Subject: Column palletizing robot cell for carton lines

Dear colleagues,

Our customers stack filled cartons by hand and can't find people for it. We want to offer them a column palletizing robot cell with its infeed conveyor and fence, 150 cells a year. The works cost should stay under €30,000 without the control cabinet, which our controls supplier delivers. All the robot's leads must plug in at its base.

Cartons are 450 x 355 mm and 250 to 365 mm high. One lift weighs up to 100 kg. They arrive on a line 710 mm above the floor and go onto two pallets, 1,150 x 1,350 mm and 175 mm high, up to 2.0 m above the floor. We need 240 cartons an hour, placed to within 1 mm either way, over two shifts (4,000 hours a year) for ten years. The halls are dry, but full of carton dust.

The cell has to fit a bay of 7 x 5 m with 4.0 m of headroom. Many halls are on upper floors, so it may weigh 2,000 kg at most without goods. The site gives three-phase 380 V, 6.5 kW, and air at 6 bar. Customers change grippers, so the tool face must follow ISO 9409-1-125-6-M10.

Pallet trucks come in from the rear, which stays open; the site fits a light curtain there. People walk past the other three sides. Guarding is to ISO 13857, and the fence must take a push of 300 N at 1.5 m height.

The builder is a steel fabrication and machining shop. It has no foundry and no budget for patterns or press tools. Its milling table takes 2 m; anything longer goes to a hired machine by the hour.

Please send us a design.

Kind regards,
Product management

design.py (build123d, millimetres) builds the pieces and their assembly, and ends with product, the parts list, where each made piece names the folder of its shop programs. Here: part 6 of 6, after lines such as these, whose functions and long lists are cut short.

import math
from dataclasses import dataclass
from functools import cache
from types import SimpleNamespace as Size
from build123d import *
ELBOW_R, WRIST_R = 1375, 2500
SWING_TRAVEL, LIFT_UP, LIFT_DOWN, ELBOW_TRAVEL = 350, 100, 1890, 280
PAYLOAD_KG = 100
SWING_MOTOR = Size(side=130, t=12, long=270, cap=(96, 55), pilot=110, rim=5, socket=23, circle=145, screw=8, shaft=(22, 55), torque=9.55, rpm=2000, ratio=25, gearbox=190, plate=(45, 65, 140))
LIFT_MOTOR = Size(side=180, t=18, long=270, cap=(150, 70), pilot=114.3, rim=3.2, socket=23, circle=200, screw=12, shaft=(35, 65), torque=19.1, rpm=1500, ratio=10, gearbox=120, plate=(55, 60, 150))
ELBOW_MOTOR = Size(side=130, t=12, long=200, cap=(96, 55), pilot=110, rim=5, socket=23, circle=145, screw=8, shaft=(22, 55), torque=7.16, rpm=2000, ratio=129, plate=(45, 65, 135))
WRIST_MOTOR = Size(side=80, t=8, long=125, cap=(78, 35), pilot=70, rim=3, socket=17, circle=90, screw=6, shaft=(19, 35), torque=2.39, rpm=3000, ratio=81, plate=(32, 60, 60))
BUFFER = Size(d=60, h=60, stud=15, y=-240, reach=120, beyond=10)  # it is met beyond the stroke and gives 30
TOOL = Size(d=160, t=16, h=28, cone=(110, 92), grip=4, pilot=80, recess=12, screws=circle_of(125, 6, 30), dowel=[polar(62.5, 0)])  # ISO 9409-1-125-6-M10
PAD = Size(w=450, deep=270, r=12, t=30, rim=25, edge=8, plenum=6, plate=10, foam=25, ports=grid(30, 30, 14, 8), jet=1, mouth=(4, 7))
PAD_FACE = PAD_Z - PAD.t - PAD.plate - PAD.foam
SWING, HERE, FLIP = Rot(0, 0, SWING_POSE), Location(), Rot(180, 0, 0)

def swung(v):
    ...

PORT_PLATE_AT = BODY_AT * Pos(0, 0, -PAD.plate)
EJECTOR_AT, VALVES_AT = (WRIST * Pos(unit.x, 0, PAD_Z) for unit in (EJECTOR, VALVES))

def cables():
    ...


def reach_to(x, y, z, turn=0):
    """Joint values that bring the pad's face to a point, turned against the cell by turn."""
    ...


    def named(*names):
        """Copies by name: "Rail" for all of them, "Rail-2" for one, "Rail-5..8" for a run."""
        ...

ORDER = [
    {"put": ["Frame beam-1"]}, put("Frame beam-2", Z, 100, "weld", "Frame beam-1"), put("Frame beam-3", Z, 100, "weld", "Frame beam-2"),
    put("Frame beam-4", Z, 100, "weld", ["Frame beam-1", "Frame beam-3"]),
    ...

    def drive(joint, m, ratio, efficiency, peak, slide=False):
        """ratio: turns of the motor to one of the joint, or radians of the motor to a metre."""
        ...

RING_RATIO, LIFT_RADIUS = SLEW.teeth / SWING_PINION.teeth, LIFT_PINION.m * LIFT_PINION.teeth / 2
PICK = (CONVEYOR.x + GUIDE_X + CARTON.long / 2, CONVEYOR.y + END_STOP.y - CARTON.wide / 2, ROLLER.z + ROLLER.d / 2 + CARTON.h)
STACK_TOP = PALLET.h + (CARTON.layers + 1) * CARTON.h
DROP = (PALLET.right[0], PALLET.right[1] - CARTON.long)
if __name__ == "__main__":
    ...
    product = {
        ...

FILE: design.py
        "stops": [{"joint": "lift", "at": -LIFT_DOWN - BUFFER.beyond, "between": ["Carriage-1", "Lift buffer-1"]}, {"joint": "lift", "at": LIFT_UP + BUFFER.beyond, "between": ["Carriage-1", "Lift buffer-2"]}],
        "slings": [[name, "column", "carriage"] for name in named("Lower bellows", "Upper bellows", "Cable chain")],
        # At peak the swing's gearbox bears 6.9 kN and 326 Nm, the lift's 12.9 kN and 435 Nm; their size takes 15 kN and 800 Nm.
        "drives": [
            drive("swing", SWING_MOTOR, SWING_MOTOR.ratio * RING_RATIO, 0.91, 1.5),  # its current is limited to what keeps a full carton on the pad
            drive("lift", LIFT_MOTOR, LIFT_MOTOR.ratio * 1000 / LIFT_RADIUS, 0.95, 2.4, slide=True),
            drive("elbow", ELBOW_MOTOR, ELBOW_MOTOR.ratio, 0.8, 3),
            drive("wrist", WRIST_MOTOR, WRIST_MOTOR.ratio, 0.8, 2.2),  # its current is limited to what the wrist's dog bears
            {"joint": "conveyor", "by": ["Gear motor-1", "Gear motor output-1"], "rated": 17, "peak": 34, "speed": 600},
        ],
        "tools": [{"on": "Foam pad-1", "at": list(swung((0, -WRIST_R, PAD_FACE))), "payload_kg": PAYLOAD_KG}],
        # The controller stands in a cabinet of its own, on 3 x 380 V, 6.5 kW, and slows the axes before it draws more. It is left out: the cables end at the base's sockets.
        # Its two-channel zone monitor reads the four encoders, and stops the drives before arm or carton come within 400 of the fence or 850 of the gap under it, pass the line of the last posts or run into the conveyor.
        # Its stop circuit has two-channel inputs for the stop buttons on cabinet and pendant, and for the light curtain or gate switch with which the site shuts the open rear;
        # only with that guard is the swing behind the last posts freed. The site also guards the infeed's opening.
        # Rails from it:
        #   power socket, 3 x 380 V from four servo drives on the 40 A poles, each behind the contactors of the two-channel stop circuit, and 24 V 4 A for the brakes on the 16 A poles
        #     the base has the pins and the cabinet's cable the shrouded sockets; a bridge across two short 16 A pins drops the contactors before the others part
        #     swing   6 A, 9 A peak,     and brake 0.8 A   cable 1, 4 x 1.5 + 2 x 0.75 mm2
        #     lift    9 A, 22 A peak,    and brake 1.0 A   cables 3 and 21, 4 x 2.5 + 2 x 0.75 mm2
        #     elbow   5 A, 15 A peak,    and brake 0.8 A   cables 5 and 23, 4 x 1.5 + 2 x 0.75 mm2
        #     wrist   2.5 A, 5.5 A peak, and brake 0.4 A   cables 7 and 25, 4 x 0.75 + 2 x 0.5 mm2
        #   signal socket, 5 V 0.2 A and the backup battery from each drive to its safety-rated encoder: cables 2, 4 and 22, 6 and 24, 8 and 26, shielded pairs
        #   signal socket, 24 V 1 A from the cabinet's supply, fused on each signal board; it stays on through a stop, so the vacuum holds
        #     column board, cable 11: lower and upper limit switch, cables 14 and 15, to two inputs; its valve outputs are spare
        #     gripper board, cables 10 and 28: suction and blow-off valve, cables 16 and 17, from two outputs; vacuum switch, cable 18, to an input
        #   air, 0.6 MPa: inlet, hose 9, union, hose 27, push-in fitting, valve block, ejector, plenum, metering holes, foam cells
        #   earth: a core of each motor cable, and a lead from the cabinet to the earth screws on the base and the conveyor
        # 3 to 10 end on the coupling plate in the column, where 21 to 28 plug in. 12 and 13 are the conduits over elbow and wrist.
        # The gripper comes off once its lead clamp is open, and cable 28 is pulled from its board and hose 27 from its fitting.
        "cables": cables(),
        "order": ORDER,
        "show": [
            {"move": {**reach_to(*PICK), "conveyor": -1400}, "seconds": 2.8},
            {"move": {"lift": round(STACK_TOP + 100 - PAD_FACE)}, "seconds": 1.6},
            {"move": reach_to(*DROP, STACK_TOP + 100, 90), "seconds": 1.6},
            {"move": reach_to(*DROP, STACK_TOP, 90), "seconds": 0.4},
            {"move": {"lift": round(STACK_TOP + 100 - PAD_FACE)}, "seconds": 0.4},
            {"move": {"swing": 0, "lift": 0, "elbow": 0, "wrist": 0}, "seconds": 1.8},
        ],
        "stands": False,
        # Lugs, post feet and the conveyor's feet are anchored to the floor, and the anchors are left off; the pallets stand on it at painted marks
        "mounted": named("Anchor lug", "Post foot", "Levelling foot", "Pallet"),
        "spec": {
            "grams": 1650000, "volts": 380, "watts": 6500,
            "mates": [["Tool flange-1", f"PCD {2 * TOOL.dowel[0][0]:g}"]],
            "loads": [{"on": "Port plate-1", "newtons": round(9.81 * PAYLOAD_KG), "way": [0, 0, -1]}],
            # The 0.6 bar are a vacuum
            "flows": [{"of": "air", "bar": 0.6, "bore": PAD.jet, "in": list((SWING * PORT_PLATE_AT * Pos(*PAD.ports[0], 1)).position), "out": list((SWING * EJECTOR_AT * Pos(0, 0, -2)).position)}],
        },
    }
